Hi. I want us to build a diesel-fired infrared space heater on wheels, for people who work in cold but ventilated workshops, sheds and event tents. They want to feel the heat where they stand, without first warming the whole building. One person wheels it in, brakes it, fills it, plugs it in and sets a temperature, at the heater or from a phone. I expect to sell about 1,000 a year. It should cost us no more than €1,500 to make. We're a sheet-metal shop with no foundry and no tube mill, and final assembly is two people.

It must burn at least 45 kW worth of diesel and run a 12-hour shift on one fill. The fuel on board must stay below diesel's 55 °C flash point for that whole shift in a 20 °C room. Customers move it through ordinary 800 x 2000 mm door openings, and it can't be longer than 1.7 m or it won't go on the tail lift. Keep it under 150 kg empty. It has to stand on a 10 degree slope, as the appliance stability test asks, whichever way its wheels point. Some customers will add a flue, so a standard pipe of 110 mm bore must fit on the outlet.

It runs on 230 V and may draw 150 W at most, starting included, because many sites have only a small inverter. Nothing thicker than 15 mm may pass through the front toward the hot parts. Refuelling must need no tools, but nobody should reach mains wiring without one. If the flame goes out, if it overheats or if it's knocked over, the fuel must stop by itself.

**Design reasoning**

**How much hot surface, and how to fold it up**

Diesel holds about 10 kWh per litre, so 45 kW means 4.5 L/h, and a 12-hour shift needs 54 L. Perhaps 40 kW of that has to leave through hot metal, and the rest goes up the flue. A black surface at 450 °C radiates 15.5 kW/m², so I need about 2.6 m².

One large drum 1.13 m long would have to be 730 mm across. With 77 mm on each side for guard and back skin it is 885 mm deep, too much for an 800 mm door. One straight 108 mm tube would be 7.7 m long. So I combine the two: a 285 mm drum for the flame at the bottom, then four passes of 108 mm tube above it at 195 mm pitch. The drum gives 1.0 m², the tubes and bends about 1.6 m². An even number of passes brings the gas out at the top left, far from the burner and electrics in a 250 mm column on the right.

**Where the fuel goes**

A 54 L tank in the column would stand about 490 mm tall, with the burner on top of it and all the fuel at one end. I lay the tank flat in the base instead, 1440 x 274 x 226 mm. It holds 88 L, and its weight sits low between the castors.

The price is a tank under a hot bay. The deck above it is bright stainless, and a bright aluminium shield hangs about midway in the 39 mm between deck and tank, with air on both sides.

**Tubes without a tube mill**

Ribs stiffen a thin tube, but we can't roll them in. I make tubes and bends from pressed halves of 0.6 mm 304 stainless, edge-welded along flat flanges. Front and rear halves are the same pressing. Four press shapes cover the whole run, and 18 pressings per heater is 18,000 a year, which justifies those tools. The ribs are 3 mm deep and leave 100 mm clear inside. A fired dark coat helps the tubes radiate.

The drum is 1 mm 304, rolled and welded, with a spun cap. At 550 °C it grows 18.4e-6 x 530 x 1133 = 11.0 mm. Held at both ends it would buckle itself or the walls, so only the burner end is bolted, by four studs to the partition. The left end slides on a foot under a loose strap. The tube stays slide too, on shoulder screws in slots in the reflector. Three 12 mm discs of ceramic fibre board protect the end plate.

**Burner and electrical budget**

A common gun burner drives its fan and gear pump with a mains motor of around 100 W. Add 30 W of ignition and a 15 W circulation fan, and 5 W is left for the controls and the motor's starting current. I use separate 24 V units: blower 35 W, solenoid pump 18 W, igniter 30 W, circulation fan 15 W. Together they take 98 W, within one 108 W supply.

The 1.25 US gal/h nozzle passes 5.4 L/h at the pump's 9 bar. That oil needs about 55 m³/h of air to burn; I plan for 70, and the blower gives 100 at 380 Pa. A sliding shutter on its inlet trims the rest.

A die-cast air housing would be neat, but 1,000 a year doesn't pay for the die and we have no foundry. A 90 mm length of 100 mm square stainless tube does the job. The nozzle holder is turned brass, and the fuel lines are soft copper in compression unions.

**Front, back and column**

The front must stop a 15 mm bar and still let heat out. Perforated sheet with our diamond pattern is 56% open; 3 mm wires at 14.1 mm pitch are 79% open, with 11.1 mm gaps. So wire guards cover the bay in six equal frames, and perforated strips serve only across the middle and, behind the guard, at the top.

Behind the tubes a folded 0.5 mm stainless reflector sends heat forward. A vented aluminium back panel stands 22.5 mm behind it, with room air rising between. The circulation fan sits on a duct above the inner roof and blows down through a slot onto the tubes, so warm air leaves through the guard.

In the column, a bulkhead at 1255 mm separates two spaces. Below it are filler, pump and burner, behind a door with a magnetic catch. Above it are the mains inlet and supply, behind a screwed panel. The bulkhead is slotted, so the blower draws cool air past the electrics.

**Standing and rolling**

Full, the heater weighs about 134 + 74 = 208 kg. On a flat floor that is some 52 kg a castor, and I take 75 kg ones. On an uneven floor the weight can come onto two diagonal castors, 104 kg each, which is over their rating. How far the thin base gives and shares that load is to be tested. Castors rated for at least 112 kg, half of the 150 kg limit plus 74 kg of fuel, must replace them, no taller and with no more trail, or the heater would tip sooner. The front pair has brakes.

With the wheels turned inward, the contact line is 183 - 30 = 153 mm from the middle. For 10 degrees the centre of mass must stay below 153 / tan 10° = 868 mm. That is another reason for a low tank and thin sheet higher up.

**Making it for the money**

Nearly all the cabinet is laser-cut and folded, without dies. Panels are 0.5 to 1 mm; 2 mm is kept for the floor pan, the castor bearers and the door catch's bracket. The cheaper 430 stainless serves for the bright cabinet parts, and 304 goes mainly into the gas path, its supports and the burner. One skirt fits front and rear, and one end cover and one castor bearer fit both ends. Castors, pump, filter, nozzle, blowers, igniter, sensors and supply are bought.

**Order of assembly**

1. Bolt castors to bearers and screw on the floor pan; set in the welded, leak-tested tank.
2. Add skirts, end covers, and the deck with its heat shield already hung.
3. Stand up both walls. Bring the welded heat exchanger in from the open front and bolt it to the partition and screw its foot to the deck.
4. Fit pump, burner, blower and fuel lines, then electrics, bulkhead and column panels.
5. Fit guards, middle strip, hood and fan, then back panel, rails and reflector as one unit.
6. Hang the door, close the top, and test earth, leaks, firing and lockout.

**Check against the brief**

- Heat: met, 5.4 L/h x 10 = 54 kW, or 58 kW by diesel's gross heating value.
- Shift: met in litres, to be tested in running. The pick-up leaves 4 L behind, and 83 L / 5.4 = 15.4 h, but the thermostat that the tank needs may stop the burner before 12 hours are up.
- Fuel below 55 °C: missed under a dusty deck, to be tested under a clean one, and my main worry. I estimate the drum's average at 550 to 690 °C. At the hot end the fuel reaches 45 to 53 °C under a clean deck, but about 77 °C under a dusty one, which would miss. The deck must be kept bright. The air slots low in the column's back must move to the floor pan's left end, so that the burner draws part of its air along the tank; the bulkhead keeps its slots, and the electrics their draught. Firing under a dusty deck must show whether that is enough, and whether the room probe still reads true without those slots beside it. A thermostat on the tank must stop the burner early enough that the drum's remaining heat can't bring the fuel to 55 °C.
- Door and tail lift: met. It is 1517 mm long, under 1700, and 1879 mm high over the outlet's cage, under 2000. It is 452 mm deep, or 501 mm with castors swung outward.
- Mass: 134 kg estimated, within 150; to be weighed.
- Slope: missed with the rear downhill. I estimate tipping at 10.6 degrees, empty, wheels turned in, which is thin and must be tested. At 10 degrees the uphill pair then carries only about 3% of the weight. If that is the braked front pair, the heater rolls away unless it is chocked. The rear castors must have brakes too, which should cure that; their hold at 10 degrees is to be tested, empty and full.
- Flue: met. The 108 mm outlet takes a 110 mm bore once its wire cage is off.
- Power: met in ignition and running. Even at full output and 80% efficiency the supply draws 135 W, within 150. Its short surge at switch-on isn't shown to keep to that and is to be tested on a small inverter; if it trips one, an inrush limiter must go ahead of the supply.
- Front openings: met. The largest are the middle strip's diamonds, 12.7 mm across flats.
- Refuelling and mains: met. The spark leads do run behind the tool-free door, though, with only their insulation as protection. A door switch must cut the feed of igniter and pump whenever that door is open. Only a fitter's tool may hold it in, while the air shutter is trimmed.
- Fuel shut-off: a photocell watches the flame; a 130 °C cut-out and a 30 degree tilt switch lie in series in the feed of pump and igniter. To be tested, including whether 130 °C suits the cut-out's place. Both switches close again by themselves, so the firmware must lock the burner out. Knocked over, the tank can still leak through the fuel cap's 1.5 mm vent; a cap whose vent shuts when tipped must replace it.
- Set temperature and phone control: the room probe, control board and antenna are there. The display and its keys aren't drawn yet; they and the firmware are to be tested.
- Cost: not costed. Parts, press tools and labour must be priced against the €1,500 before release. Shared parts, die-free panels, 430 stainless and the sawn air housing serve it.
- People: not shown. The push that one person needs must be measured, and two people's assembly time worked out for 1,000 a year.

One more point for the first firing: at 690 °C the drum swells by 3.6 mm, and its strap has only 3 mm of room above it. The strap warms too, but later, so it must be bent 1 mm wider and sit 0.5 mm higher, which gives 4 mm. Then I want to see that it stays loose.

The model that follows doesn't yet show what I ask for here at the castors, the tank, the drum's strap and the door. All of it holds up release, because each point can hurt someone.

design.py (build123d, millimetres) builds the pieces and their assembly, and ends with product, the parts list, where each made piece names the folder of its shop programs. Its other words: bodies: what moves as one, the first standing still; joins: how the copies of a body hold; joints: a tree, each at 0 in the pose drawn; stops: copies that meet at the end of a range; rolls: how it runs on the floor; cables: drawn only; order: each copy with the way it comes from, and how far; show: about six seconds of the product at work; along: threaded on before the wire is fixed; carries: the load of its use; yearly: how many are made in a year; spec: the ratings, loads, sizes and flows of such a product; turn: leaves its place by turning. Part 1 of 3:

FILE: design.py
from math import cos, pi, radians, sin, tan

from build123d import *


# Cabinet. Its panels share one origin: on the floor, under the middle of the left side.
WIDTH, FACE = 1510, 220  # FACE: from the middle plane to front and back
BASE, DECK, TOP = 100, 382, 1815
BAY_L, BAY_R = 40, 1260  # the heating bay, between left wall and partition
BAY_MID = (BAY_L + BAY_R) / 2
T, THIN, LIGHT, THICK, PLATE = 1, 0.5, 0.8, 2, 3  # sheets; each is bent to an inner radius of its thickness
FLANGE, RETURN, WRAP, LIP, PAN_H = 28, 40, 18, 22, 45
BEVEL, LID_PLAY = 10, 1
PANEL_TOP = TOP - BEVEL - 2 * T
CLEAR, PILOT = 4.8, 3.2  # holes for 4.2 tapping screws
SMALL_CLEAR, SMALL_PILOT = 3.4, 2.3  # for 2.9 tapping screws
THICK_PILOT, SMALL_THICK_PILOT = 3.5, 2.4  # for the same screws in 2 mm steel
STUD_HOLE = 6.6  # for M6
SLIDER_D, SLIDER_L, SLIDER_HEAD, SLIDER_THREAD = 5.5, 1, 9, 6.5  # shoulder screws, where hot pieces must slide
SLIDER_SLOT, SLIDER_SLACK = SLIDER_D + 0.5, 2
SEAM, DOOR_Y, DOOR_DEPTH, DOOR_GAP = 1255, 197.5, 18, 2
PIVOT, PIN_D, PIN_L, PIN_FLANGE, PIN_HEAD = (WIDTH - DOOR_DEPTH / 2, 185), 6, 10, (12, 1.6), (8.5, 1)
DOOR_SWING, DOOR_PLAY = 118, 1
JAMB_Y, REBATE_X = -DOOR_Y - DOOR_GAP, WIDTH - DOOR_DEPTH - 0.3  # the door meets the magnet first, and the rebate takes a slam
PULL_Y, PULL_Z, PULL_W, PULL_H = -166, 818, 30, 74
CATCH_Y, CATCH_Z = -130, 900

# Guard and perforated strips
GUARD_H, GUARD_W, GUARD_PITCH, GUARD_Y = 640, 393, 405, -203
WIRE_D, WIRES = 3, 46
ROD, ROD_CORNER, ROD_END, ROD_HOLE = 6, 1, 12, 8  # square wire with round corners, section
WIRE_L, WIRE_OUT = GUARD_W + ROD, (ROD + WIRE_D) / 2
UPRIGHT, UPRIGHT_L = 4, GUARD_H - 2  # square wire, section
WIRE_PITCH = (GUARD_H - WIRE_D - 0.5) / (WIRES - 1)
RAIL_H, RAIL_DEPTH = 120, 43
RAIL_Z = DECK + GUARD_H
GUARD_TOP = RAIL_Z + RAIL_H + GUARD_H
GUARDS = [Pos(BAY_MID + i * GUARD_PITCH, GUARD_Y, z) for z in (DECK, RAIL_Z + RAIL_H) for i in (-1, 0, 1)]
DIAMOND, DIAMOND_PITCH, FIELD_PITCH = 18, 24, 372
SLOT_W, SLOT_PITCH, SLOT_SHORT, SLOT_LONG = 4.5, 11, 32, 90
HOOD_Y, HOOD_Z, HOOD_BEVEL, VENT_Z = -190, 1625, 10, 1708

# Hot gas path
DRUM_D, DRUM_L, DRUM_Z = 285, 1133, 652
DRUM_X = BAY_R - THICK - DRUM_L
CAP_R, CAP_H, CAP_CORNER = DRUM_D / 2 - T - 0.1, 26, 8
LINING_D, LINING_T, LININGS = DRUM_D - 4, 12, 3  # they keep the flame's heat from the end plate, the burner and the column
PIPE_D, LAP, CUFF = 108, 30, 55  # with the cage off, a standard 110 flue slips over the pipe
SKIN = 0.6
CUFF_R = PIPE_D / 2 + 0.2 + SKIN
RIB_H, RIB_PITCH, RIB_ANGLE = 3, 12, 7.5  # V-shaped ribs
FIN = PIPE_D / 2 + 5.5  # from a pipe's axis to the edge of its two flat welding flanges
FIN_ROOM = FIN + 0.1  # for the trim's burr
PASS_PITCH, BEND_L, BEND_R, ELBOW_X = 195, 245, 1040, 305
BEND = PASS_PITCH / 2
PASS_Z = [955 + i * PASS_PITCH for i in range(4)]
TUBE_END = BEND_R - CUFF + LAP
TUBE_RIBS, SHORT_RIBS = 50, 45
TUBE_PLAIN = (TUBE_END - (BEND_L + CUFF - LAP) - TUBE_RIBS * RIB_PITCH) / 2
COLLAR_X, COLLAR_L, COLLAR_HOLE = ELBOW_X - BEND, 55, PIPE_D + 0.4
FLUE_X, FLUE_L, FLUE_HOLE = BEND_L - BEND, 190, PIPE_D + 32  # hot, the pipe moves about 10 to the left and 10 up
FOOT_X, FOOT_Y, FOOT_TOP = 274, 166, DRUM_Z - DRUM_D / 2
STRAP_D, STRAP_LEG, HANGER_D, HANGER_LEG, HANGER_PAIR = 8, 160, 5, 100, 30
STRAP_PLAY = 1.5  # the strap only guides: hot, the drum swells by 3 and slides 10 on its foot
STRAP_R, HANGER_R = (DRUM_D + STRAP_D) / 2 + STRAP_PLAY, FIN_ROOM + HANGER_D / 2
HANGERS = [Pos(x, 0, PASS_Z[3]) * p for x in (295, 995) for p in GridLocations(HANGER_PAIR, 1, 2, 1)]
STAYS, STAY_EYE = [Pos(270, 0, PASS_Z[2] + FIN_ROOM), Pos(1000, 0, PASS_Z[1] + FIN_ROOM)], 16
STAY_GROWTH = 12  # hot, the stays slide to the left along the reflector
CAGE = Pos(FLUE_X, 0, TOP)
CAGE_WIRE, CAGE_R, CAGE_H, CAGE_BEND, CAGE_EYE, CAGE_PITCH = 4, 89, 58, 25, 25, 13
SHOULDER = radians(55)  # where the shoulder ring lies on the ribs' bend
SHOULDER_R = CAGE_R - CAGE_BEND + (CAGE_BEND + CAGE_WIRE) * cos(SHOULDER)
SHOULDER_Z = CAGE_H - CAGE_BEND + (CAGE_BEND + CAGE_WIRE) * sin(SHOULDER)
RING_R, CROWN_R = CAGE_R + CAGE_WIRE, 45

# Reflector: from the top a slope, a ridge and a step over the drum, and a sloped foot. Air rises between it and the back panel
REFLECTOR_Y, SLOPE, RIDGE, STEP = 197, 40, 30, 7  # depths
FACETS = [(REFLECTOR_Y - out, z) for out, z in (
    (SLOPE, HOOD_Z - 5), (0, HOOD_Z - 5 - SLOPE), (0, 930), (RIDGE, 900), (STEP, 877), (STEP, 817), (0, 795), (0, DECK + 5 + SLOPE), (SLOPE, DECK + 5))]
BACK_RAILS = [Pos(BAY_MID, 0, z) for z in (520, STAYS[0].position.Z + STAY_EYE)]
ROW_PITCH, ACCESS = 165, 11  # the reflector's screws; holes for the driver at the stays
BACK_VENTS, BACK_SLOT = (450, 1560), (70, 8)

WHEEL_D, TRAIL, CASTOR_HOLES = 75, 30, (61.5, 51.5)
CASTOR_X, CASTOR_Y = 70, 183
BEARER_W, BEARER_TOE, BEARER_SCREW, PAN_Z = 90, 18, 54, BASE + 14
AXLE = Pos(TRAIL, 0, WHEEL_D / 2 - BASE) * Rot(90, 0, 0)
CASTORS = [Pos(x, y, BASE) for y in (-CASTOR_Y, CASTOR_Y) for x in (CASTOR_X, WIDTH - CASTOR_X)]
CASTOR_BOLTS = [c * p for c in CASTORS for p in GridLocations(*CASTOR_HOLES, 2, 2)]

# Tank (88 L) and fuel line
TANK_X, TANK_Y, TANK_H, TANK_LUG = 35, 137, 226, 27
TANK_Z = PAN_Z + THICK
TANK_TOP = TANK_Z + TANK_H
NECK_D, NECK_BORE, NECK_H, NECK_THREAD, NECK_PITCH, NECK_SPIGOT, NECK_SINK = 60, 52, 70, 14, 2, 56, 4
NECK_CHAMFER, NECK_RELIEF = 1.5, 57
OIL_X, OIL_D, OIL_WALL, OIL_BEND, SOCKET = 1390, 6, 1, 15, 8
PICKUP_Y, FILTER_Y, PUMP_Y, PORT_H, FILTER_H, PUMP_H, ELBOW_H = 20, 95, 155, 95, 26, 175, 24
NECK, LEVEL, PUMP = Pos(1425, -70, TANK_TOP), Pos(1340, -30, TANK_TOP), Pos(OIL_X, PUMP_Y, DECK)
GLAND = Pos(OIL_X, PICKUP_Y, TANK_TOP)
SUCTION = [(0, 0, TANK_Z + 12), (0, 0, 550), (0, FILTER_Y - PICKUP_Y, 550), (0, FILTER_Y - PICKUP_Y, DECK + PORT_H + FILTER_H - SOCKET)]
DELIVERY = [(0, 0, DRUM_Z + ELBOW_H - SOCKET), (0, 0, 708), (0, PUMP_Y, 708), (0, PUMP_Y, DECK + PUMP_H - SOCKET)]

# Heat shield: it hangs between deck and tank and keeps the fuel cool. Its left end is fast and its right end slides
SHIELD_X, SHIELD_Y, SHIELD_Z = (BAY_L - 8, BAY_R + 8), 178, (TANK_TOP + DECK - T) / 2
SHIELD_LIP, SHIELD_TOE, SHIELD_SCREW_Y, SHIELD_GROWTH = 14, 7, 150, 5

# Burner: 5.4 L/h of oil at 9 bar and 70 m3/h of air. It lies along its own z from the drum's end plate
BURNER = Plane((BAY_R, 0, DRUM_Z), x_dir=(0, 1, 0), z_dir=(1, 0, 0)).location
GASKET_T, SQUEEZED, BURNER_D, THROAT = 3, 2.1, 180, 84
BLAST_D, BLAST_WALL, BLAST_L, SWIRLER_D = 80, 1.5, 60, 71
BOX, BOX_L, BOX_CORNER, PORT_D, PORT_AT, HEAD_T = 100, 90, 4, 50, 52, 4
BOX_AT = BURNER * Pos(0, 0, SQUEEZED + PLATE)
HEAD = BOX_AT * Pos(0, 0, BOX_L + HEAD_T)
LANCE_D, LANCE_L, LANCE_BORE, LANCE_CHAMFER, SPIGOT_HOLE, SPIGOT_L, NOZZLE_CORE = 20, 120, 8.8, 0.5, 16, 14, 13.2
SPIGOT_D = SPIGOT_HOLE - 0.1  # room for the braze
NOZZLE_THREAD, PORT_THREAD, THREAD_L = (14.29, 1.058), (9.73, 0.907), 12  # 9/16-24 UNEF nozzle seat; G1/8 port
NOZZLE_FILTER, NOZZLE_TAIL = 11.5, 21  # a standard nozzle's filter, and how far it reaches behind the seat
NOZZLE_POCKET = NOZZLE_TAIL + 3
ELBOW_OUT = OIL_X - HEAD.position.X - SPIGOT_L
ELECTRODE_Y, CELL_Y, SENSOR_EAR, WASHER_T = 18, -25, 4, 0.5
BURNER_STUDS = list(PolarLocations(72, 4))
WALL_STUDS = list(PolarLocations(156, 4, 45))
HEAD_HOLES = list(GridLocations(76, 76, 2, 2))
SENSOR_HOLES = [Pos(s * x, y) for x, y in ((22, ELECTRODE_Y), (17, CELL_Y)) for s in (-1, 1)]
BLOWER = Pos(0, BOX / 2, PORT_AT) * Rot(-90, 0, 0) * Rot(0, 0, -90)  # on the air box
IGNITER = Pos(-BOX / 2, 0, PORT_AT) * Rot(0, -90, 0)
BLOWER_HOLES, IGNITER_HOLES = list(GridLocations(44, 82, 2, 2)), list(GridLocations(1, 76, 1, 2))
SCROLL = Pos(55, 0, 105) * Rot(90, 0, 0)  # the blower's axis
BLOWER_AXIS = BOX_AT * BLOWER * SCROLL
SHUTTER, SHUTTER_SCREWS = BLOWER_AXIS * Pos(0, 48, 28), 96  # over the blower's inlet

# Circulation fan: it blows down through a duct and the slot under the top strip, and a blade turns the air onto the tubes
FAN_X, FAN_L, DUCT_H = 780, 480, 20
FAN = Pos(FAN_X, -128, HOOD_Z + LIGHT + DUCT_H)
FAN_AXIS, FAN_HOLES = Pos(0, 0, 56) * Rot(0, 90, 0), list(GridLocations(FAN_L + 36, 70, 2, 2))
FAN_MOUTH, MOUTH_W, OUTLET_DEPTH = Pos(0, -12), 56, 60
DUCT_X, DUCT_TOE = (FAN_X - FAN_L / 2 - 35, FAN_X + FAN_L / 2 + 60), 20  # it reaches on under the motor
DEFLECTOR = Plane((FAN_X, HOOD_Y + HOOD_BEVEL / 2, HOOD_Z + HOOD_BEVEL / 2), x_dir=(1, 0, 0), z_dir=(0, -1, -1)).location
TAB_W, TAB_L, BLADE_W = 20, 14, 18

# Controls
DISPLAY = Plane(((BAY_R + WIDTH) / 2, -FACE, 1552), x_dir=(1, 0, 0), z_dir=(0, -1, 0)).location
BEZEL, BEZEL_T, BORDER, WINDOW_T = (111, 124), 4, 8, 2
BOSSES, SPACER_H = list(GridLocations(BEZEL[0] - BORDER, 80, 2, 2)), 8
BOARD, BOARD_T, BOARD_HOLE = (136, 140), 1.6, 3.2
BOARD_AT = DISPLAY * Pos(0, 0, -T - SPACER_H - BOARD_T)
JACK_NAMES = ["supply", "safety", "fan", "igniter", "blower", "pump", "photocell", "level", "probe"]
JACKS = {name: (14 * (i - 4), -60) for i, name in enumerate(JACK_NAMES)}
CHASSIS_X, CHASSIS_Y, CHASSIS_Z = BAY_R + 21, 130, (1280, 1530)
SUPPLY_HOLES, TERMINALS, TERMINAL_PITCH = list(GridLocations(105, 77, 2, 2)), Pos(56, -12.25, 18), 9.5
INLET = Plane((1400, FACE, 1330), x_dir=(-1, 0, 0), z_dir=(0, 1, 0)).location  # IEC C14

X, Y, Z = Vector(1, 0, 0), Vector(0, 1, 0), Vector(0, 0, 1)
LOW = (Align.CENTER, Align.CENTER, Align.MIN)
HIGH = (Align.CENTER, Align.CENTER, Align.MAX)
TURNED = Pos(WIDTH, 0, 0) * Rot(0, 0, 180)
SIDES = (-1, 1)


def seat(x, y, z, out):
    """The place of a part that bears on a face, with its z pointing out of that face."""
    return Plane((x, y, z), x_dir=X if out.Z else -Z, z_dir=out).location


def pair(place, apart, lift):
    """Two screw seats on a part's ears."""
    return [place * Pos(s * apart / 2, 0, lift) for s in SIDES]


SUPPLY, TILT, EARTH = seat(CHASSIS_X, 60, 1450, X), seat(CHASSIS_X, -70, 1400, X), seat(CHASSIS_X, 90, 1310, X)
THERMOSTAT, GROMMET, LOOM = seat(BAY_R + T, -70, 1580, X), seat(BAY_R + T, -100, 1700, X), seat(1406, -165, SEAM, Z)
PROBE = seat(1440, FACE, 470, Y)  # outside, in the room air that the burner draws
ANTENNA = seat(1400, FACE, 1480, Y)  # outside the steel column
CATCH = seat(WIDTH - T - 7, CATCH_Y, CATCH_Z, Y)
WALL_X = (BAY_L - 18, BAY_R + 18)
CAGE_HOLES = list(PolarLocations(CAGE_R + 20, 4, 45))
COVER_SCREWS = [seat(0, s * 205, z, -X) for s in SIDES for z in (122, 345)]
BLACK_SCREWS = {
    "cover": COVER_SCREWS + [TURNED * s for s in COVER_SCREWS],
    "panel": [seat(WIDTH, s * 185, z, X) for s in SIDES for z in (1352, 1686)],
}
SCREWS = {
    "bearer": [seat(c.position.X + s * BEARER_SCREW, c.position.Y, TANK_Z, Z) for c in CASTORS for s in SIDES],
    "tank": [end * seat(CASTOR_X - BEARER_SCREW, s * 80, TANK_Z + T, Z) for end in (Pos(), TURNED) for s in SIDES],
    "level": pair(LEVEL, 44, 3),
    "gland": pair(GLAND, 32, 3),
    "deck": [seat(WIDTH / 2, s * 198, DECK, Z) for s in SIDES],
    "wall": [seat(x, y, DECK + T, Z) for x in WALL_X for y in (-198, 0, 198)],
    "foot": [seat(FOOT_X, s * (FOOT_Y + 19), DECK + PLATE, Z) for s in SIDES],
    "blower": [BOX_AT * BLOWER * p * Pos(0, 0, 3) for p in BLOWER_HOLES],
    "igniter": [BOX_AT * IGNITER * p * Pos(0, 0, 3) for p in IGNITER_HOLES],
    "pump": pair(PUMP, 76, 2),
    "shutter": pair(SHUTTER, SHUTTER_SCREWS, T),
    "chassis": [seat(BAY_R + 2 * T, s * (CHASSIS_Y + 16), z, X) for s in SIDES for z in (CHASSIS_Z[0] + 20, CHASSIS_Z[1] - 20)],
    "bracket": [seat(BAY_R + T + THICK, CATCH_Y + 26, CATCH_Z + s * 12, X) for s in SIDES],
    "bulkhead": [seat(BAY_R + 2 * T, s * 150, SEAM - 38, X) for s in SIDES],
    "jamb": [seat(REBATE_X, JAMB_Y + 10, SEAM - 16, X), seat(1460, FACE, SEAM - 16, Y)],
    **{key: [seat(x, s * 198, DECK + T, Z) for x in (1330, 1470)] for key, s in zip(("front", "rear"), SIDES)},
    "rail": [seat(x, -190, RAIL_Z + RAIL_H / 2 + s * 30, out) for x, out in ((BAY_L + LIGHT + T, X), (BAY_R - 2 * T, -X)) for s in SIDES],
    "hood": [seat(x, y, z, out) for x, out in ((BAY_L + LIGHT, X), (BAY_R - LIGHT, -X)) for y, z in ((HOOD_Y + 20, 1750), (-100, HOOD_Z + 23), (150, HOOD_Z + 23))],
    "back rail": [r * seat(i * 3 * ROW_PITCH, FACE + LIGHT, 0, Y) for r in BACK_RAILS for i in (-1, 0, 1)],
    "back": [seat(x, FACE + LIGHT, z, Y) for x in (BAY_L - 16, BAY_R + 16) for z in range(430, 1731, 325)],
    "shield": [seat(SHIELD_X[0], s * SHIELD_SCREW_Y, DECK - T - LIGHT, -Z) for s in SIDES],
    "lid": [seat(x, s * 150, TOP, Z) for x in WALL_X for s in SIDES],
}
SLIDERS = {
    "stay": [s * seat(0, REFLECTOR_Y, STAY_EYE, Y) for s in STAYS],
    "shield slots": [seat(SHIELD_X[1], s * SHIELD_SCREW_Y, DECK - T, -Z) for s in SIDES],
}
SMALL_SCREWS = {
    "reflector": [r * seat(i * ROW_PITCH, REFLECTOR_Y, 0, -Y) for r in BACK_RAILS for i in range(-3, 4)],
    "deflector": pair(DEFLECTOR, FAN_L + TAB_W, LIGHT),
    "board": [BOARD_AT * p * Rot(180, 0, 0) for p in BOSSES],
    "catch": pair(CATCH, 35, 3),
    "thermostat": pair(THERMOSTAT, 24, 0.7),
    "tilt": pair(TILT, 36, 2),
    "inlet": pair(INLET, 40, 3),
    "fan": [FAN * p * Pos(0, 0, 2) for p in FAN_HOLES],
    "duct": [seat(x + s * DUCT_TOE / 2, FAN.position.Y + y, HOOD_Z + 2 * LIGHT, Z) for x, s in zip(DUCT_X, SIDES) for y in (-30, 30)],
    "cage": [CAGE * p * Pos(0, 0, T) for p in CAGE_HOLES],
}


def profile(points, radii):
    """Adds straights through the points, with a bend at each corner."""
    last = points[0]
    for before, corner, after, radius in zip(points, points[1:], points[2:], radii):
        a, b = (corner - before).normalized(), (after - corner).normalized()
        setback = radius * tan(radians(a.get_angle(b)) / 2)
        Line(last, corner - a * setback)
        last = corner + b * setback
        TangentArc(corner - a * setback, last, tangent=a)
    Line(last, points[-1])


def fold(axis, t, span, *points):
    """Adds bent sheet along an axis. The points run along one face; the metal lies to their left."""
    plane, way = {"X": (Plane.YZ, X), "Y": (Plane.XZ, Y), "Z": (Plane.XY, Z)}[axis]
    points = [Vector(p) for p in points]
    left = [Z.cross(b - a).normalized() for a, b in zip(points, points[1:])]
    other = [p + (a + b) * (t / (1 + a.dot(b))) for p, a, b in zip(points, left[:1] + left, left + left[-1:])]
    radii = [2 * t if a.cross(b).Z > 0 else t for a, b in zip(left, left[1:])]
    with BuildSketch(Pos(way * span[0]) * plane.location, mode=Mode.PRIVATE) as section:
        with BuildLine():
            profile(points, radii)
            profile(other, [3 * t - r for r in radii])
            Line(points[0], other[0])
            Line(points[-1], other[-1])
        make_face()
    extrude(section.sketch, amount=span[1] - span[0], dir=way)


def holes(d, *groups):
    """Holes through the sheets that lie at these seats."""
    with Locations(*[place for group in groups for place in group]):
        Cylinder(d / 2, 12, mode=Mode.SUBTRACT)


def slots(width, travel, seats):
    """Slots through the sheets at these seats, for screws that travel so far along x."""
    for place in seats:
        with BuildSketch(Plane(place.position + X * travel / 2, x_dir=X, z_dir=Plane(place).z_dir), mode=Mode.PRIVATE) as slot:
            SlotCenterToCenter(abs(travel) + 2 * SLIDER_SLACK, width)
        extrude(slot.sketch, amount=6, both=True, mode=Mode.SUBTRACT)


def rod_holes(z):
    holes(ROD_HOLE, [Pos(g.position.X + s * GUARD_W / 2, GUARD_Y, z) for g in GUARDS[:3] for s in SIDES])


def diamonds(columns, rows):
    """A field of diamond holes, with a second grid in the gaps of the first."""
    for less in (0, 1):
        with GridLocations(DIAMOND_PITCH, DIAMOND_PITCH, columns - less, rows - less):
            RegularPolygon(DIAMOND / 2, 4)


# Base

def make_castor_bearer():
    left, right, toe, y = CASTOR_X - BEARER_W / 2, CASTOR_X + BEARER_W / 2, PAN_Z - THICK, FACE - 3.5
    with BuildPart() as bearer:
        fold("Y", THICK, (-y, y), (left - BEARER_TOE, toe), (left, toe), (left, BASE), (right, BASE), (right, toe), (right + BEARER_TOE, toe))
        holes(9, CASTOR_BOLTS)
        holes(THICK_PILOT, SCREWS["bearer"], SCREWS["tank"])
    return bearer.part


def make_floor_pan():
    y, x, top = FACE - 3 * T, 2 * T, PAN_Z + PAN_H
    with BuildPart() as pan:
        fold("X", THICK, (x + 2 * THICK, WIDTH - x - 2 * THICK), (-y, top), (-y, PAN_Z), (y, PAN_Z), (y, top))
        fold("Y", THICK, (2 * THICK - y, y - 2 * THICK), (x, top), (x, PAN_Z), (WIDTH - x, PAN_Z), (WIDTH - x, top))
        holes(CLEAR, SCREWS["bearer"], SCREWS["tank"])
        holes(THICK_PILOT, BLACK_SCREWS["cover"])
    return pan.part

def make_skirt():
    y, top = 2 * T - FACE, DECK - T
    fixings = SCREWS["deck"] + SCREWS["wall"] + SCREWS["front"] + SCREWS["rear"]
    with BuildPart() as skirt:
        fold("Z", T, (BASE, top - 2 * T), (T, y + FLANGE), (T, y), (WIDTH - T, y), (WIDTH - T, y + FLANGE))
        fold("X", T, (3 * T, WIDTH - 3 * T), (y + FLANGE, top), (y, top), (y, BASE))
        holes(PILOT, BLACK_SCREWS["cover"], fixings, [TURNED * s for s in fixings])  # one skirt serves front and back
        holes(CLEAR, BLACK_SCREWS["cover"][::2])
        rod_holes(DECK)
    return skirt.part


def make_end_cover():
    y, top = FACE - T, DECK - T
    with BuildPart() as cover:
        fold("Z", T, (BASE, top - 2 * T), (WRAP, y), (0, y), (0, -y), (WRAP, -y))
        fold("Y", T, (PIN_D - PIVOT[1], PIVOT[1] - PIN_D), (WRAP, top), (0, top), (0, BASE))
        holes(CLEAR, COVER_SCREWS)
    return cover.part


def make_deck():
    with BuildPart() as deck:
        fold("X", T, (0, WIDTH), (FACE, DECK - LIP), (FACE, DECK), (-FACE, DECK), (-FACE, DECK - LIP))
        with BuildSketch(Plane.XY.offset(DECK)):  # opening over the tank's fittings
            with Locations((OIL_X, -35)):
                RectangleRounded(170, 170, 20)
        extrude(amount=-T, mode=Mode.SUBTRACT)
        holes(PILOT, SCREWS["wall"], SCREWS["foot"], SCREWS["pump"], SCREWS["shield"], SLIDERS["shield slots"])
        holes(CLEAR, SCREWS["deck"], SCREWS["front"], SCREWS["rear"], [s for s in SCREWS["wall"] if s.position.Y])
        holes(PIN_D, [Pos(*PIVOT, DECK)])
        rod_holes(DECK)
    return deck.part


def make_heat_shield():
    (left, right), y, top, lip = SHIELD_X, SHIELD_Y, DECK - T - LIGHT, SHIELD_Z + SHIELD_LIP
    a, b = left + 12, right - SHIELD_GROWTH - 12
    with BuildPart() as shield:
        fold("Y", LIGHT, (3 - y, y - 3), (left - SHIELD_TOE, top), (a, top), (a, SHIELD_Z), (b, SHIELD_Z), (b, top), (right + SHIELD_TOE, top))
        fold("X", LIGHT, (a + 2 * LIGHT, b - 2 * LIGHT), (-y, lip), (-y, SHIELD_Z), (y, SHIELD_Z), (y, lip))
        holes(CLEAR, SCREWS["shield"])
        slots(SLIDER_SLOT, -SHIELD_GROWTH, SLIDERS["shield slots"])
        holes(18, [s for s in SCREWS["wall"] if not s.position.Y])  # notches for the walls' middle screws
    return shield.part


# Upper cabinet

def bay_wall(skin):
    """A tray whose face closes the bay on the left; an outer panel of that thickness wraps round it."""
    x, y, edge = BAY_L - FLANGE, FACE - skin, FACE - BEVEL - 3
    with BuildPart() as wall:
        fold("Z", T, (DECK + 2 * T, PANEL_TOP), (x, -y), (BAY_L, -y), (BAY_L, y), (x, y))
        fold("Y", T, (-edge, edge), (x, DECK), (BAY_L, DECK), (BAY_L, TOP - LIGHT), (x, TOP - LIGHT))
        holes(CLEAR, SCREWS["wall"])
        holes(STUD_HOLE, SCREWS["shield"])  # over the tips of the heat shield's screws
        holes(PILOT, SCREWS["rail"], SCREWS["hood"], SCREWS["back"], SCREWS["lid"])
    return wall.part


def make_left_wall():
    return bay_wall(LIGHT)


def make_partition():
    with BuildPart() as partition:
        add(bay_wall(T).mirror(Plane.YZ.offset(BAY_MID)))
        holes(BURNER_D + 10, [BURNER])
        holes(STUD_HOLE, [BURNER * p for p in WALL_STUDS])
        holes(PILOT, SCREWS["chassis"], SCREWS["bracket"], SCREWS["bulkhead"])
        holes(SMALL_PILOT, SMALL_SCREWS["thermostat"])
        holes(16, [GROMMET])
    return partition.part


def make_side_panel():
    with BuildPart() as panel:
        fold("Z", LIGHT, (DECK, PANEL_TOP), (BAY_L, FACE), (0, FACE), (0, -FACE), (BAY_L - LIGHT, -FACE))
        fold("Z", LIGHT, (DECK, HOOD_Z - 5), (BAY_L / 2, -FACE), (BAY_L + LIGHT, -FACE), (BAY_L + LIGHT, RETURN - FACE))
        holes(CLEAR, SCREWS["back"], SCREWS["rail"])
    return panel.part


def column_panel(*rebate):
    """The column's front: it hooks round the partition and wraps round to the door."""
    x, y = WIDTH - T, -FACE
    with BuildPart() as panel:
        fold("Z", T, (DECK + 2 * T, PANEL_TOP), (BAY_R + T, y), (x, y), (x, JAMB_Y - 2 * T))
        fold("Z", T, (DECK + 2 * T, SEAM), (BAY_R + T, y), (x, y), (x, JAMB_Y), *rebate)
        fold("Z", T, (SEAM + 20, PANEL_TOP), (BAY_R + T, y), (x, y), (x, y + 44))  # seat of the upper panel
        fold("Z", T, (DECK + 2 * T, HOOD_Z - 5), (BAY_R - T, y + RETURN), (BAY_R - T, y), (x - 2 * T, y))
        fold("X", T, (BAY_R + FLANGE + 4, x - 4), (y, PANEL_TOP), (y, DECK), (y + FLANGE, DECK))
        holes(CLEAR, SCREWS["front"])
        holes(PILOT, BLACK_SCREWS["panel"])
    return panel.part


def make_column_front():
    with BuildPart() as front:
        add(column_panel((REBATE_X, JAMB_Y), (REBATE_X, JAMB_Y + 17)))
        with BuildSketch(DISPLAY):
            RectangleRounded(BEZEL[0] - 3 * BORDER, BEZEL[1] - 3 * BORDER, 4)
        extrude(amount=-T, mode=Mode.SUBTRACT)
        holes(6.4, [DISPLAY * p for p in BOSSES])
        holes(CLEAR, SCREWS["rail"], SCREWS["jamb"])
    return front.part


def make_column_back():
    with BuildPart() as back:
        add(column_panel().mirror(Plane.XZ))
        with BuildSketch(INLET):
            Rectangle(27.5, 47.5)
            with Locations((0, -730), (0, 320)):  # air for the burner below, for the electrics above
                with GridLocations(SLOT_PITCH, SLOT_LONG + 12, 12, 2):
                    SlotOverall(SLOT_LONG, SLOT_W, rotation=90)
        extrude(amount=-T, mode=Mode.SUBTRACT)
        holes(CLEAR, SCREWS["back"], SCREWS["jamb"])
        holes(SMALL_PILOT, SMALL_SCREWS["inlet"])
        holes(8.4, [PROBE, ANTENNA])
    return back.part


def make_bulkhead():  # it shuts the mains wiring off from the door, which opens without a tool
    left, right, y, low = BAY_R + T, REBATE_X - T, FACE - T, SEAM - FLANGE
    with BuildPart() as bulkhead:
        fold("X", T, (BAY_R + FLANGE + 4, right - 2 * T), (y, low), (y, SEAM), (-y, SEAM), (-y, low))
        fold("Y", T, (2 * T - y, y - 2 * T), (right - 2 * T, SEAM), (left, SEAM), (left, SEAM - 50))
        fold("Y", T, (2 * T - y, PIVOT[1] - 25), (right, low), (right, SEAM), (left + 2 * T, SEAM))  # short of the door's swing
        with BuildSketch(Pos((left + right) / 2, -15, SEAM)):  # the blower draws cool air down past the electrics
            with GridLocations(SLOT_LONG + 12, SLOT_PITCH, 2, 20):
                SlotOverall(SLOT_LONG, SLOT_W)
        extrude(amount=-T, mode=Mode.SUBTRACT)
        holes(CLEAR, SCREWS["bulkhead"])
        holes(PILOT, SCREWS["jamb"])
        holes(16, [LOOM])
    return bulkhead.part


def make_upper_panel():
    with BuildPart() as panel:
        fold("Y", T, (-DOOR_Y, DOOR_Y), (WIDTH - DOOR_DEPTH, SEAM), (WIDTH, SEAM), (WIDTH, PANEL_TOP))
        holes(CLEAR, BLACK_SCREWS["panel"])
        holes(PIN_D, [Pos(*PIVOT, SEAM)])
    return panel.part


def make_door():
    x, low, high = WIDTH - DOOR_DEPTH, DECK + PIN_FLANGE[1], SEAM - PIN_FLANGE[1] - DOOR_PLAY
    with BuildPart() as door:
        fold("Z", T, (low + 2 * T, high - 2 * T), (x, -DOOR_Y), (WIDTH, -DOOR_Y), (WIDTH, DOOR_Y), (x, DOOR_Y))
        fold("Y", T, (2 * T - DOOR_Y, DOOR_Y - 2 * T), (x, low), (WIDTH, low), (WIDTH, high), (x, high))
        holes(PIN_D + 0.4, [Pos(*PIVOT, low), Pos(*PIVOT, high)])
        with Locations((WIDTH, PULL_Y, PULL_Z)):
            Box(4 * T, PULL_W, PULL_H, mode=Mode.SUBTRACT)
    return door.part


def plain_pin(shank_d, shank_l):
    with BuildPart() as pin:
        Cylinder(PIN_D / 2, PIN_FLANGE[1] + PIN_L, align=LOW)
        chamfer(pin.edges().group_by(Axis.Z)[-1], 0.5)
        Cylinder(PIN_FLANGE[0] / 2, PIN_FLANGE[1], align=LOW)  # the door turns on this flange
        Cylinder(shank_d / 2, shank_l, align=HIGH)
    return pin.part


def make_pivot_pin():
    with BuildPart() as pin:
        add(plain_pin(PIN_D, T))
        with Locations((0, 0, -T)):  # riveted over behind the sheet
            Cylinder(PIN_HEAD[0] / 2, PIN_HEAD[1], align=HIGH)
    return pin.part


def make_catch_bracket():
    with BuildPart() as bracket:
        fold("Z", THICK, (CATCH_Z - 24, CATCH_Z + 24), (BAY_R + T, CATCH_Y + 38), (BAY_R + T, CATCH_Y - THICK), (WIDTH - 3, CATCH_Y - THICK))
        holes(CLEAR, SCREWS["bracket"])
        holes(SMALL_THICK_PILOT, SMALL_SCREWS["catch"])
    return bracket.part


def make_lid():
    t, out = LIGHT, LIGHT + LID_PLAY
    y, x = FACE + out, WIDTH + out
    half = [(y, GUARD_TOP), (y, TOP - BEVEL), (y - BEVEL, TOP)]
    ear = half[:2] + [(y - BEVEL + 2 * t, TOP - 2 * t)]
    with BuildPart() as lid:
        fold("X", t, (2 * t - out, x - 2 * t), *half, *[(-u, v) for u, v in half[::-1]])
        fold("Y", t, (BEVEL + t - y, y - BEVEL - t), (x, GUARD_TOP), (x, TOP), (-out, TOP), (-out, GUARD_TOP))
        with BuildSketch(Plane.YZ.offset(-out), Plane.YZ.offset(x - t)):  # the ends close the bevelled corners
            Polygon(*ear, *[(-u, v) for u, v in ear[::-1]], align=None)
        extrude(amount=t)
        holes(FLUE_HOLE, [CAGE])
        holes(CLEAR, SCREWS["lid"])
        holes(SMALL_PILOT, SMALL_SCREWS["cage"])
    return lid.part


def make_reflector():
    with BuildPart() as reflector:
        fold("X", THIN, (BAY_L + 3, BAY_R - 3), *FACETS)
        with Locations(seat(FOOT_X, *FACETS[-1], Z - Y)):  # notch for the drum's foot
            Box(70, 48, 4 * THIN, mode=Mode.SUBTRACT)
        holes(SMALL_CLEAR, SMALL_SCREWS["reflector"])
        slots(SLIDER_SLOT, -STAY_GROWTH, SLIDERS["stay"])
    return reflector.part


def make_back_rail():  # it holds the reflector off the back panel and lets the air by
    front, top, low, home = REFLECTOR_Y + THIN, 12, -10, BACK_RAILS[1].inverse()
    with BuildPart() as rail:
        fold("X", T, (-540, 540), (FACE, low), (FACE, top), (front, top), (front, low))
        with BuildSketch(Pos(0, (front + FACE) / 2, top)):
            with GridLocations(SLOT_LONG + 12, 1, 10, 1):
                SlotOverall(SLOT_LONG, 10)
        extrude(amount=-T, mode=Mode.SUBTRACT)
        holes(SMALL_PILOT, [home * s for s in SMALL_SCREWS["reflector"]])
        holes(PILOT, [home * s for s in SCREWS["back rail"]])
        slots(ACCESS, -STAY_GROWTH, [home * SLIDERS["stay"][0]])
        holes(ACCESS, [home * SLIDERS["stay"][0] * Pos(0, 0, FACE - REFLECTOR_Y)])
    return rail.part


def make_back_panel():  # the cool outer skin; it comes off with the reflector
    y, top = FACE + LIGHT, GUARD_TOP - T
    with BuildPart() as panel:
        fold("X", LIGHT, (BAY_L + 3, BAY_R - 3), (y - 16, DECK), (y, DECK), (y, top), (y - 16, top))
        with Locations((BAY_MID, FACE + LIGHT / 2, (DECK + top) / 2)):
            Box(BAY_R - BAY_L + 2 * FLANGE, LIGHT, top - DECK - 4 * LIGHT)
        with BuildSketch(Plane.XZ.offset(-y)):  # air for the gap, in and out, and for the fan
            with Locations(*[(BAY_MID, z) for z in (*BACK_VENTS, VENT_Z)]), GridLocations(40, 1, 28, 1):
                SlotOverall(*BACK_SLOT, rotation=90)
        extrude(amount=LIGHT, mode=Mode.SUBTRACT)
        holes(CLEAR, SCREWS["back"], SCREWS["back rail"])
        holes(ACCESS, [s * Pos(0, 0, FACE - REFLECTOR_Y) for s in SLIDERS["stay"]])
    return panel.part


def make_hood():
    """The top strip and, behind it, the inner roof."""
    back, rim = FACE - 3, HOOD_Z + 35
    with BuildPart() as hood:
        fold("X", LIGHT, (BAY_L + 2 * LIGHT, BAY_R - 2 * LIGHT), (HOOD_Y - FLANGE, GUARD_TOP), (HOOD_Y, GUARD_TOP), (HOOD_Y, HOOD_Z + HOOD_BEVEL),
             (HOOD_Y + HOOD_BEVEL, HOOD_Z), (back, HOOD_Z), (back, rim))
        fold("Y", LIGHT, (HOOD_Y + HOOD_BEVEL + 5, back - 4), (BAY_L, rim), (BAY_L, HOOD_Z), (BAY_R, HOOD_Z), (BAY_R, rim))
        fold("Z", LIGHT, (rim + 5, GUARD_TOP - 4), (BAY_L, HOOD_Y + 30), (BAY_L, HOOD_Y), (BAY_R, HOOD_Y), (BAY_R, HOOD_Y + 30))
        holes(FLUE_HOLE, [Pos(FLUE_X, 0, HOOD_Z)])
        with Locations(DEFLECTOR * Pos(0, 3), (FAN_X, HOOD_Y + OUTLET_DEPTH, HOOD_Z)):  # the fan's outlet slot, through bevel and floor
            Box(FAN_L, OUTLET_DEPTH - HOOD_BEVEL + T, 4 * T, align=(Align.CENTER, Align.MAX, Align.CENTER), mode=Mode.SUBTRACT)
        holes(HANGER_D + 1, [Pos(h.position.X, s * HANGER_R, HOOD_Z) for h in HANGERS for s in SIDES])
        holes(CLEAR, SCREWS["hood"])
        holes(SMALL_PILOT, SMALL_SCREWS["deflector"], SMALL_SCREWS["duct"])
        rod_holes(GUARD_TOP)
        with BuildSketch(Plane((BAY_MID, HOOD_Y, VENT_Z), x_dir=X, z_dir=-Y)):
            diamonds(32, 5)
            with GridLocations(980, 1, 2, 1), GridLocations(SLOT_PITCH, 1, 17, 1):
                SlotOverall(SLOT_LONG, SLOT_W, rotation=90)
        extrude(amount=-LIGHT, mode=Mode.SUBTRACT)
    return hood.part


def make_deflector():
    """The blade under the outlet slot. Its end tabs lie on the hood's bevel."""
    half, heel, lip, turn = FAN_L / 2 + TAB_W, -TAB_L - BLADE_W, 10, radians(25)
    with BuildPart() as deflector:
        fold("X", LIGHT, (-half, half), (heel - lip * cos(turn), -lip * sin(turn)), (heel, 0), (6, 0))
        with BuildSketch():
            RectangleRounded(FAN_L, 2 * TAB_L, 3)
        extrude(amount=LIGHT, mode=Mode.SUBTRACT)
        holes(SMALL_CLEAR, pair(Pos(), FAN_L + TAB_W, 0))
    return deflector.part


def make_fan_duct():  # it also keeps the fan and its motor off the hot roof
    (left, right), floor, top, back = DUCT_X, HOOD_Z + LIGHT, FAN.position.Z - LIGHT, FAN.position.Y + 52
    with BuildPart() as duct:
        fold("Y", LIGHT, (HOOD_Y + HOOD_BEVEL + T, back - LIGHT), (left - DUCT_TOE, floor), (left, floor), (left, top), (right, top), (right, floor), (right + DUCT_TOE, floor))
        fold("X", LIGHT, (left + LIGHT, right - LIGHT), (HOOD_Y + 2 * LIGHT, top), (back, top), (back, floor + 0.5))
        with Locations(FAN * FAN_MOUTH):
            Box(FAN_L, MOUTH_W, 4 * LIGHT, mode=Mode.SUBTRACT)
        holes(SMALL_CLEAR, SMALL_SCREWS["duct"])
        holes(SMALL_PILOT, SMALL_SCREWS["fan"])
    return duct.part


def make_rail():
    """The middle strip; its flanges hold the guards."""
    y, left, right, top = -FACE - T, BAY_L + LIGHT, BAY_R - T, RAIL_Z + RAIL_H
    back = y + RAIL_DEPTH
    with BuildPart() as rail:
        fold("X", T, (left + 2 * T, right - 2 * T), (back, top), (y, top), (y, RAIL_Z), (back, RAIL_Z))
        fold("Z", T, (RAIL_Z + 2 * T, top - 2 * T), (left, back), (left, y), (right, y), (right, back))
        holes(CLEAR, SCREWS["rail"])
        rod_holes(RAIL_Z)
        rod_holes(top)
        with BuildSketch(Plane((BAY_MID, y, RAIL_Z + RAIL_H / 2), x_dir=X, z_dir=-Y)):
            with GridLocations(FIELD_PITCH, 1, 3, 1):
                diamonds(10, 4)
            with GridLocations(FIELD_PITCH, 1, 4, 1), GridLocations(SLOT_PITCH, SLOT_SHORT + 12, 6, 2):
                SlotOverall(SLOT_SHORT, SLOT_W, rotation=90)
        extrude(amount=-T, mode=Mode.SUBTRACT)
    return rail.part


def make_chassis():
    x, y = BAY_R + T, CHASSIS_Y
    with BuildPart() as chassis:
        fold("Z", T, CHASSIS_Z, (x, y + FLANGE), (x, y), (CHASSIS_X - T, y), (CHASSIS_X - T, -y), (x, -y), (x, -y - FLANGE))
        holes(CLEAR, SCREWS["chassis"])
        holes(3.4, [SUPPLY * p for p in SUPPLY_HOLES])
        holes(SMALL_PILOT, SMALL_SCREWS["tilt"])
        holes(4, [EARTH])
    return chassis.part


# Wire, rod and pipe

RIB_PATH = [(CAGE_R, 0, T), (CAGE_R, 0, CAGE_H), (CAGE_EYE, 0, CAGE_H)]


def bent(points, radius, d, wall=0):
    with BuildPart() as rod:
        with BuildLine() as path:
            FilletPolyline(*points, radius=radius)
        with BuildSketch(Plane(points[0], z_dir=Vector(points[1]) - Vector(points[0]))):
            Circle(d / 2)
            if wall:
                Circle(d / 2 - wall, mode=Mode.SUBTRACT)
        sweep(path=path.line)
    return rod.part


def tube(d, length, wall=0):
    with BuildPart() as stock:
        Cylinder(d / 2, length, align=LOW)
        if wall:
            Hole(d / 2 - wall)
    return stock.part


def ring(radius):
    with BuildPart() as hoop:
        Torus(radius, CAGE_WIRE / 2)
    return hoop.part


def u_bolt(radius, leg, d):
    """It arches over the x axis; its legs are threaded."""
    with BuildPart() as bolt:
        with BuildSketch():
            with Locations((0, radius)):
                Circle(d / 2)
        revolve(axis=Axis.X, revolution_arc=180)
        with GridLocations(1, 2 * radius, 1, 2):
            Cylinder(d / 2, leg, align=HIGH)
    return bolt.part


def make_guard_wire():
    return tube(WIRE_D, WIRE_L)


def make_guard_rod():
    with BuildPart() as rod:
        with BuildSketch():
            RectangleRounded(ROD, ROD, ROD_CORNER)
        extrude(amount=GUARD_H + 2 * ROD_END)
    return rod.part


def make_guard_upright():
    with BuildPart() as upright:
        Box(UPRIGHT, UPRIGHT, UPRIGHT_L, align=LOW)
    return upright.part


def make_cage_rib():
    with BuildPart() as rib:
        with BuildLine() as path:
            FilletPolyline(*RIB_PATH, radius=CAGE_BEND)
        with BuildSketch(Pos(RIB_PATH[0])):  # square wire, section
            Rectangle(CAGE_WIRE, CAGE_WIRE)
        sweep(path=path.line)
    return rib.part


def make_cage_ring():
    return ring(RING_R)


def make_shoulder_ring():
    return ring(SHOULDER_R)


def make_crown_ring():
    return ring(CROWN_R)


def make_cage_base():
    with BuildPart() as base:
        add(tube(2 * CAGE_R + 60, T, 42))
        holes(SMALL_CLEAR, CAGE_HOLES)
    return base.part


def make_drum_strap():
    return u_bolt(STRAP_R, STRAP_LEG, STRAP_D)


def make_hanger():
    return u_bolt(HANGER_R, HANGER_LEG, HANGER_D)


def make_suction_pipe():
    return bent(SUCTION, OIL_BEND, OIL_D, OIL_WALL)


def make_delivery_pipe():
    return bent(DELIVERY, OIL_BEND, OIL_D, OIL_WALL)

# Heat exchanger. Ribbed tubes and bends are two pressed halves, edge-welded along their flat flanges

def tube_core(ribs, radius, plain):
    """The solid half of a ribbed tube, on z = 0, with a plain length at each end."""
    end = ribs * RIB_PITCH + plain
    wave = [(k * RIB_PITCH / 2, radius - RIB_H * (k % 2)) for k in range(2 * ribs + 1)]
    with BuildPart() as core:
        with BuildSketch():
            Polygon((end, 0), (end, radius), *wave[::-1], (-plain, radius), (-plain, 0), align=None)
        revolve(axis=Axis.X, revolution_arc=180)
    return core.part


def bend_core(ribs, radius, plain):
    """The same for a bend about z: the ribs' flanks meet in mitres."""
    def mitred(*line):
        line += ((radius - RIB_H, 0), (radius + RIB_H, RIB_PITCH))
        with BuildSketch(mode=Mode.PRIVATE) as section:
            with Locations((BEND, 0)):
                Polygon((0, line[0][1]), *line, (0, RIB_PITCH), align=None)
        revolve(section.sketch, Axis((BEND, 0, 0), -Y), 180)
        split(bisect_by=Plane.XZ.rotated((0, 0, RIB_ANGLE / 2)))

    with BuildPart() as rib:
        mitred()
        mirror(about=Plane.XZ)
    with BuildPart() as core:
        mitred((radius, -plain), (radius, -RIB_PITCH / 2))
        mirror(about=Plane.XZ.rotated((0, 0, ribs * RIB_ANGLE / 2)))
        with PolarLocations(0, ribs - 1, RIB_ANGLE, (ribs - 1) * RIB_ANGLE):
            add(rib.part)
    return core.part


def ribbed_half(seam, core, ribs, radius, plain):
    """A half shell, open toward -z, with a flange on each side of the line 'seam'."""
    with BuildPart() as shell:
        with BuildSketch():
            trace(seam, 2 * FIN)
        extrude(amount=SKIN, dir=Z)
        add(core(ribs, radius, plain))
        add(core(ribs, radius - SKIN, plain), mode=Mode.SUBTRACT)
    return shell.part


def flanged_tube(core, ribs, radius, plain):
    """The flanges stop where the tube enters the cuffs."""
    return ribbed_half(Line((LAP - plain, 0), (ribs * RIB_PITCH + plain - LAP, 0)), core, ribs, radius, plain)


def flanged_bend(core, ribs, radius, plain):
    with BuildLine() as seam:
        arc = CenterArc((0, 0), BEND, 0, ribs * RIB_ANGLE)
        PolarLine(arc @ 0, plain, direction=-(arc % 0))
        PolarLine(arc @ 1, plain, direction=arc % 1)
    return ribbed_half(seam.line, core, ribs, radius, plain)


TUBE = (tube_core, TUBE_RIBS, PIPE_D / 2, TUBE_PLAIN)
SHORT_TUBE = (tube_core, SHORT_RIBS, PIPE_D / 2, TUBE_PLAIN)
RETURN_BEND = (bend_core, round(180 / RIB_ANGLE), CUFF_R, CUFF)
ELBOW = (bend_core, round(90 / RIB_ANGLE), CUFF_R, CUFF)


def make_tube_half():
    return flanged_tube(*TUBE)


def make_short_tube_half():
    return flanged_tube(*SHORT_TUBE)


def make_return_half():
    return flanged_bend(*RETURN_BEND)


def make_elbow_half():
    return flanged_bend(*ELBOW)


def halves(x, z, start=0, angle=0):
    """The places of a front half and its rear half."""
    front = Pos(x, 0, z) * Rot(90, 0, 0) * Rot(0, 0, start)
    return [front, front * Rot(0, 0, angle) * Rot(180, 0, 0)]


def make_drum():
    with BuildPart() as drum:
        with BuildSketch(Plane.YZ):
            Circle(DRUM_D / 2)
            Circle(DRUM_D / 2 - T, mode=Mode.SUBTRACT)
        extrude(amount=DRUM_L)
        with Locations((COLLAR_X - DRUM_X, 0, 0)):
            Cylinder(COLLAR_HOLE / 2, DRUM_D, align=LOW, mode=Mode.SUBTRACT)
    return drum.part


def make_drum_cap():
    with BuildPart() as cap:
        Cylinder(CAP_R, CAP_H, align=LOW)
        fillet(cap.edges().group_by(Axis.Z)[0], CAP_CORNER)
        offset(amount=-T, openings=cap.faces().sort_by(Axis.Z)[-1])
    return cap.part


def make_drum_plate():
    with BuildPart() as plate:
        Cylinder(DRUM_D / 2 + 28, THICK, align=LOW)
        Hole(THROAT / 2)
        holes(6, BURNER_STUDS, WALL_STUDS)
    return plate.part


def make_drum_lining():
    with BuildPart() as lining:
        Cylinder(LINING_D / 2, LINING_T, align=LOW)
        Hole(THROAT / 2)
    return lining.part


def make_collar():
    return tube(PIPE_D, COLLAR_L, T)


def make_exhaust_pipe():
    return tube(PIPE_D, FLUE_L, T)


def make_drum_foot():
    y, toe, height = FOOT_Y, FOOT_Y + FLANGE, FOOT_TOP - DECK
    with BuildPart() as foot:
        fold("X", PLATE, (-30, 30), (-toe, 0), (-y, 0), (-y, height - PLATE), (y, height - PLATE), (y, 0), (toe, 0))
        with BuildSketch(Plane.XZ):  # the legs taper
            Polygon((-29, 0), (29, 0), (29, 10), (22, height - 10), (22, height), (-22, height), (-22, height - 10), (-29, 10), align=None)
        extrude(amount=toe, both=True, mode=Mode.INTERSECT)
        holes(9, [Pos(0, s * STRAP_R, height) for s in SIDES])
        holes(CLEAR, [Pos(0, s.position.Y) for s in SCREWS["foot"]])
    return foot.part


def make_tube_stay():
    with BuildPart() as stay:
        fold("X", T, (-12, 12), (-12, 0), (REFLECTOR_Y, 0), (REFLECTOR_Y, STAY_EYE + 8))
        holes(PILOT, [seat(0, REFLECTOR_Y, STAY_EYE, Y)])
    return stay.part


# Tank

def make_tank_shell():
    top = TANK_TOP + 2
    with BuildPart() as shell:
        fold("X", T, (TANK_X - TANK_LUG, WIDTH - TANK_X + TANK_LUG), (-TANK_Y, top), (-TANK_Y, TANK_Z), (TANK_Y, TANK_Z), (TANK_Y, top))
        holes(CLEAR, SCREWS["tank"])
    return shell.part


def make_tank_top():
    y, floor, right = TANK_Y - T, TANK_Z + T, WIDTH - TANK_X
    with BuildPart() as top:
        fold("Y", T, (-y, y), (right, floor), (right, TANK_TOP), (TANK_X, TANK_TOP), (TANK_X, floor))
        fillet(top.edges().filter_by(Axis.X).group_by(Axis.Z)[0], T)
        holes(NECK_SPIGOT + 0.4, [NECK])
        holes(28, [LEVEL])
        holes(14, [GLAND])
        holes(PILOT, SCREWS["level"], SCREWS["gland"])
    return top.part


def make_filler_neck():
    with BuildPart() as neck:
        Cylinder(NECK_D / 2, NECK_H, align=LOW)  # M60 x 2 for the cap
        chamfer(neck.edges().group_by(Axis.Z)[-1], NECK_CHAMFER)
        Cylinder(NECK_SPIGOT / 2, NECK_SINK, align=HIGH)
        with Locations((0, 0, NECK_H - NECK_THREAD)):  # thread relief
            Cylinder(NECK_D / 2, 2 * NECK_PITCH, align=HIGH, mode=Mode.SUBTRACT)
            Cylinder(NECK_RELIEF / 2, 2 * NECK_PITCH, align=HIGH)
        Hole(NECK_BORE / 2)
    return neck.part


# Burner

def burner_ring(t, bore):
    with BuildPart() as flange:
        Cylinder(BURNER_D / 2, t, align=LOW)
        Hole(bore / 2)
        holes(STUD_HOLE, BURNER_STUDS)
    return flange.part


def make_burner_gasket():  # drawn as cut; the nuts squeeze it by 30%
    return burner_ring(GASKET_T, THROAT)


def make_burner_flange():
    return burner_ring(PLATE, BLAST_D + 0.4)


def make_blast_tube():
    return tube(BLAST_D, BLAST_L, BLAST_WALL)


def make_swirler():
    blade = radians(35)
    with BuildPart() as one_blade:
        fold("X", T, (14.5, 28.5), (-1, 0), (2, 0), (2 + 9 * cos(blade), 9 * sin(blade)))
    with BuildPart() as swirler:
        with BuildSketch():
            with PolarLocations(BLAST_D / 4, 3):  # legs; the rest of the air passes between them
                Rectangle(BLAST_D / 2, 8)
            Circle(BLAST_D / 2 - BLAST_WALL - 0.1, mode=Mode.INTERSECT)
            Circle(SWIRLER_D / 2)
            Circle(9, mode=Mode.SUBTRACT)
            with PolarLocations(0, 6), Locations((21.5, 6.5)):
                Rectangle(17, 13, mode=Mode.SUBTRACT)
        extrude(amount=T)
        with PolarLocations(0, 6):
            add(one_blade.part)
    return swirler.part


def make_air_box():
    with BuildPart() as box:
        with BuildSketch():
            RectangleRounded(BOX, BOX, BOX_CORNER)
            offset(amount=-THICK, mode=Mode.SUBTRACT)
        extrude(amount=BOX_L)
        holes(PORT_D, [BLOWER])
        holes(THICK_PILOT, [BLOWER * p for p in BLOWER_HOLES], [IGNITER * p for p in IGNITER_HOLES])
    return box.part


def make_air_shutter():
    """It is slid over the blower's inlet until the flame burns clean, and clamped by its two screws."""
    half, opens, shuts = SHUTTER_SCREWS / 2 + 10, 18, 35
    with BuildPart() as shutter:
        fold("X", T, (-half, half), (-opens - 10, 0), (shuts + 12, 0), (shuts + 12, 12))
        with BuildSketch():
            with Locations((0, (shuts - opens) / 2)), GridLocations(SHUTTER_SCREWS, 1, 2, 1):
                SlotCenterToCenter(opens + shuts, CLEAR, rotation=90)
        extrude(amount=T, mode=Mode.SUBTRACT)
    return shutter.part


def make_box_end():
    with BuildPart() as end:
        with BuildSketch():
            RectangleRounded(BOX, BOX, BOX_CORNER)
            Circle(38, mode=Mode.SUBTRACT)
        extrude(amount=HEAD_T)
        holes(4, HEAD_HOLES)
    return end.part


def make_head_plate():
    with BuildPart() as plate:
        with BuildSketch():
            RectangleRounded(BOX - 6, BOX - 6, 8)
            Circle(SPIGOT_HOLE / 2, mode=Mode.SUBTRACT)
            with Locations((0, ELECTRODE_Y)):
                SlotOverall(30.4, 14.4, mode=Mode.SUBTRACT)
            with Locations((0, CELL_Y)):
                Circle(17.5 / 2, mode=Mode.SUBTRACT)
        extrude(amount=HEAD_T)
        holes(4.5, HEAD_HOLES)
        holes(4, SENSOR_HOLES)
    return plate.part


def make_nozzle_holder():
    with BuildPart() as holder:
        Cylinder(LANCE_D / 2, LANCE_L, align=HIGH)
        Cylinder(SPIGOT_D / 2, SPIGOT_L, align=LOW)
        chamfer(holder.edges().group_by(Axis.Z)[0] + holder.edges().group_by(Axis.Z)[-1], LANCE_CHAMFER)
        Hole(LANCE_BORE / 2)
        with Locations((0, 0, SPIGOT_L)):
            Cylinder(PORT_THREAD[0] / 2, THREAD_L, align=HIGH, mode=Mode.SUBTRACT)
        with Locations((0, 0, -LANCE_L)):
            Cylinder(NOZZLE_THREAD[0] / 2, THREAD_L, align=LOW, mode=Mode.SUBTRACT)
            Cylinder(NOZZLE_CORE / 2, NOZZLE_POCKET, align=LOW, mode=Mode.SUBTRACT)
    return holder.part


# Display

def make_bezel():
    with BuildPart() as bezel:
        with BuildSketch():
            RectangleRounded(*BEZEL, 13)
        extrude(amount=BEZEL_T, taper=2)
        fillet(bezel.edges().group_by(Axis.Z)[-1], 1.5)
        with BuildSketch(Plane.XY.offset(BEZEL_T)):  # rebate for the window
            RectangleRounded(BEZEL[0] - 2 * BORDER, BEZEL[1] - 2 * BORDER, 5)
        extrude(amount=-WINDOW_T, taper=1, mode=Mode.SUBTRACT)
        with BuildSketch():
            RectangleRounded(BEZEL[0] - 3 * BORDER, BEZEL[1] - 3 * BORDER, 4)
        extrude(amount=BEZEL_T, taper=-1, mode=Mode.SUBTRACT)
        with Locations(*BOSSES):  # short of the board, so that the screws clamp the panel
            Cone(2.85, 3, T + SPACER_H - 0.3, align=HIGH)
            with Locations((0, 0, BEZEL_T / 2)):  # cored into the rim
                Cone(1.27, 1.1, T + SPACER_H + BEZEL_T / 2, align=HIGH, mode=Mode.SUBTRACT)
    return bezel.part


def make_window():
    with BuildPart() as window:
        with BuildSketch():
            RectangleRounded(BEZEL[0] - 2 * BORDER - 0.5, BEZEL[1] - 2 * BORDER - 0.5, 5)
        extrude(amount=WINDOW_T)
    return window.part


def make_control_board():
    with BuildPart() as board:
        Box(*BOARD, BOARD_T, align=LOW)
        holes(BOARD_HOLE, BOSSES)
    return board.part


# Bought parts

def make_screw(d, length, head_d, head_h, point=0):
    with BuildPart() as screw:
        Cylinder(head_d / 2, head_h, align=LOW)
        fillet(screw.edges().group_by(Axis.Z)[-1], head_h / 2)
        with Locations((0, 0, head_h)), PolarLocations(0, 2, 0, 180):
            Box(d, d / 5, head_h, mode=Mode.SUBTRACT)
        Cylinder(d / 2, length - point, align=HIGH)
        if point:
            with Locations((0, 0, -length)):
                Cone(d / 10, d / 2, point, align=LOW)
    return screw.part
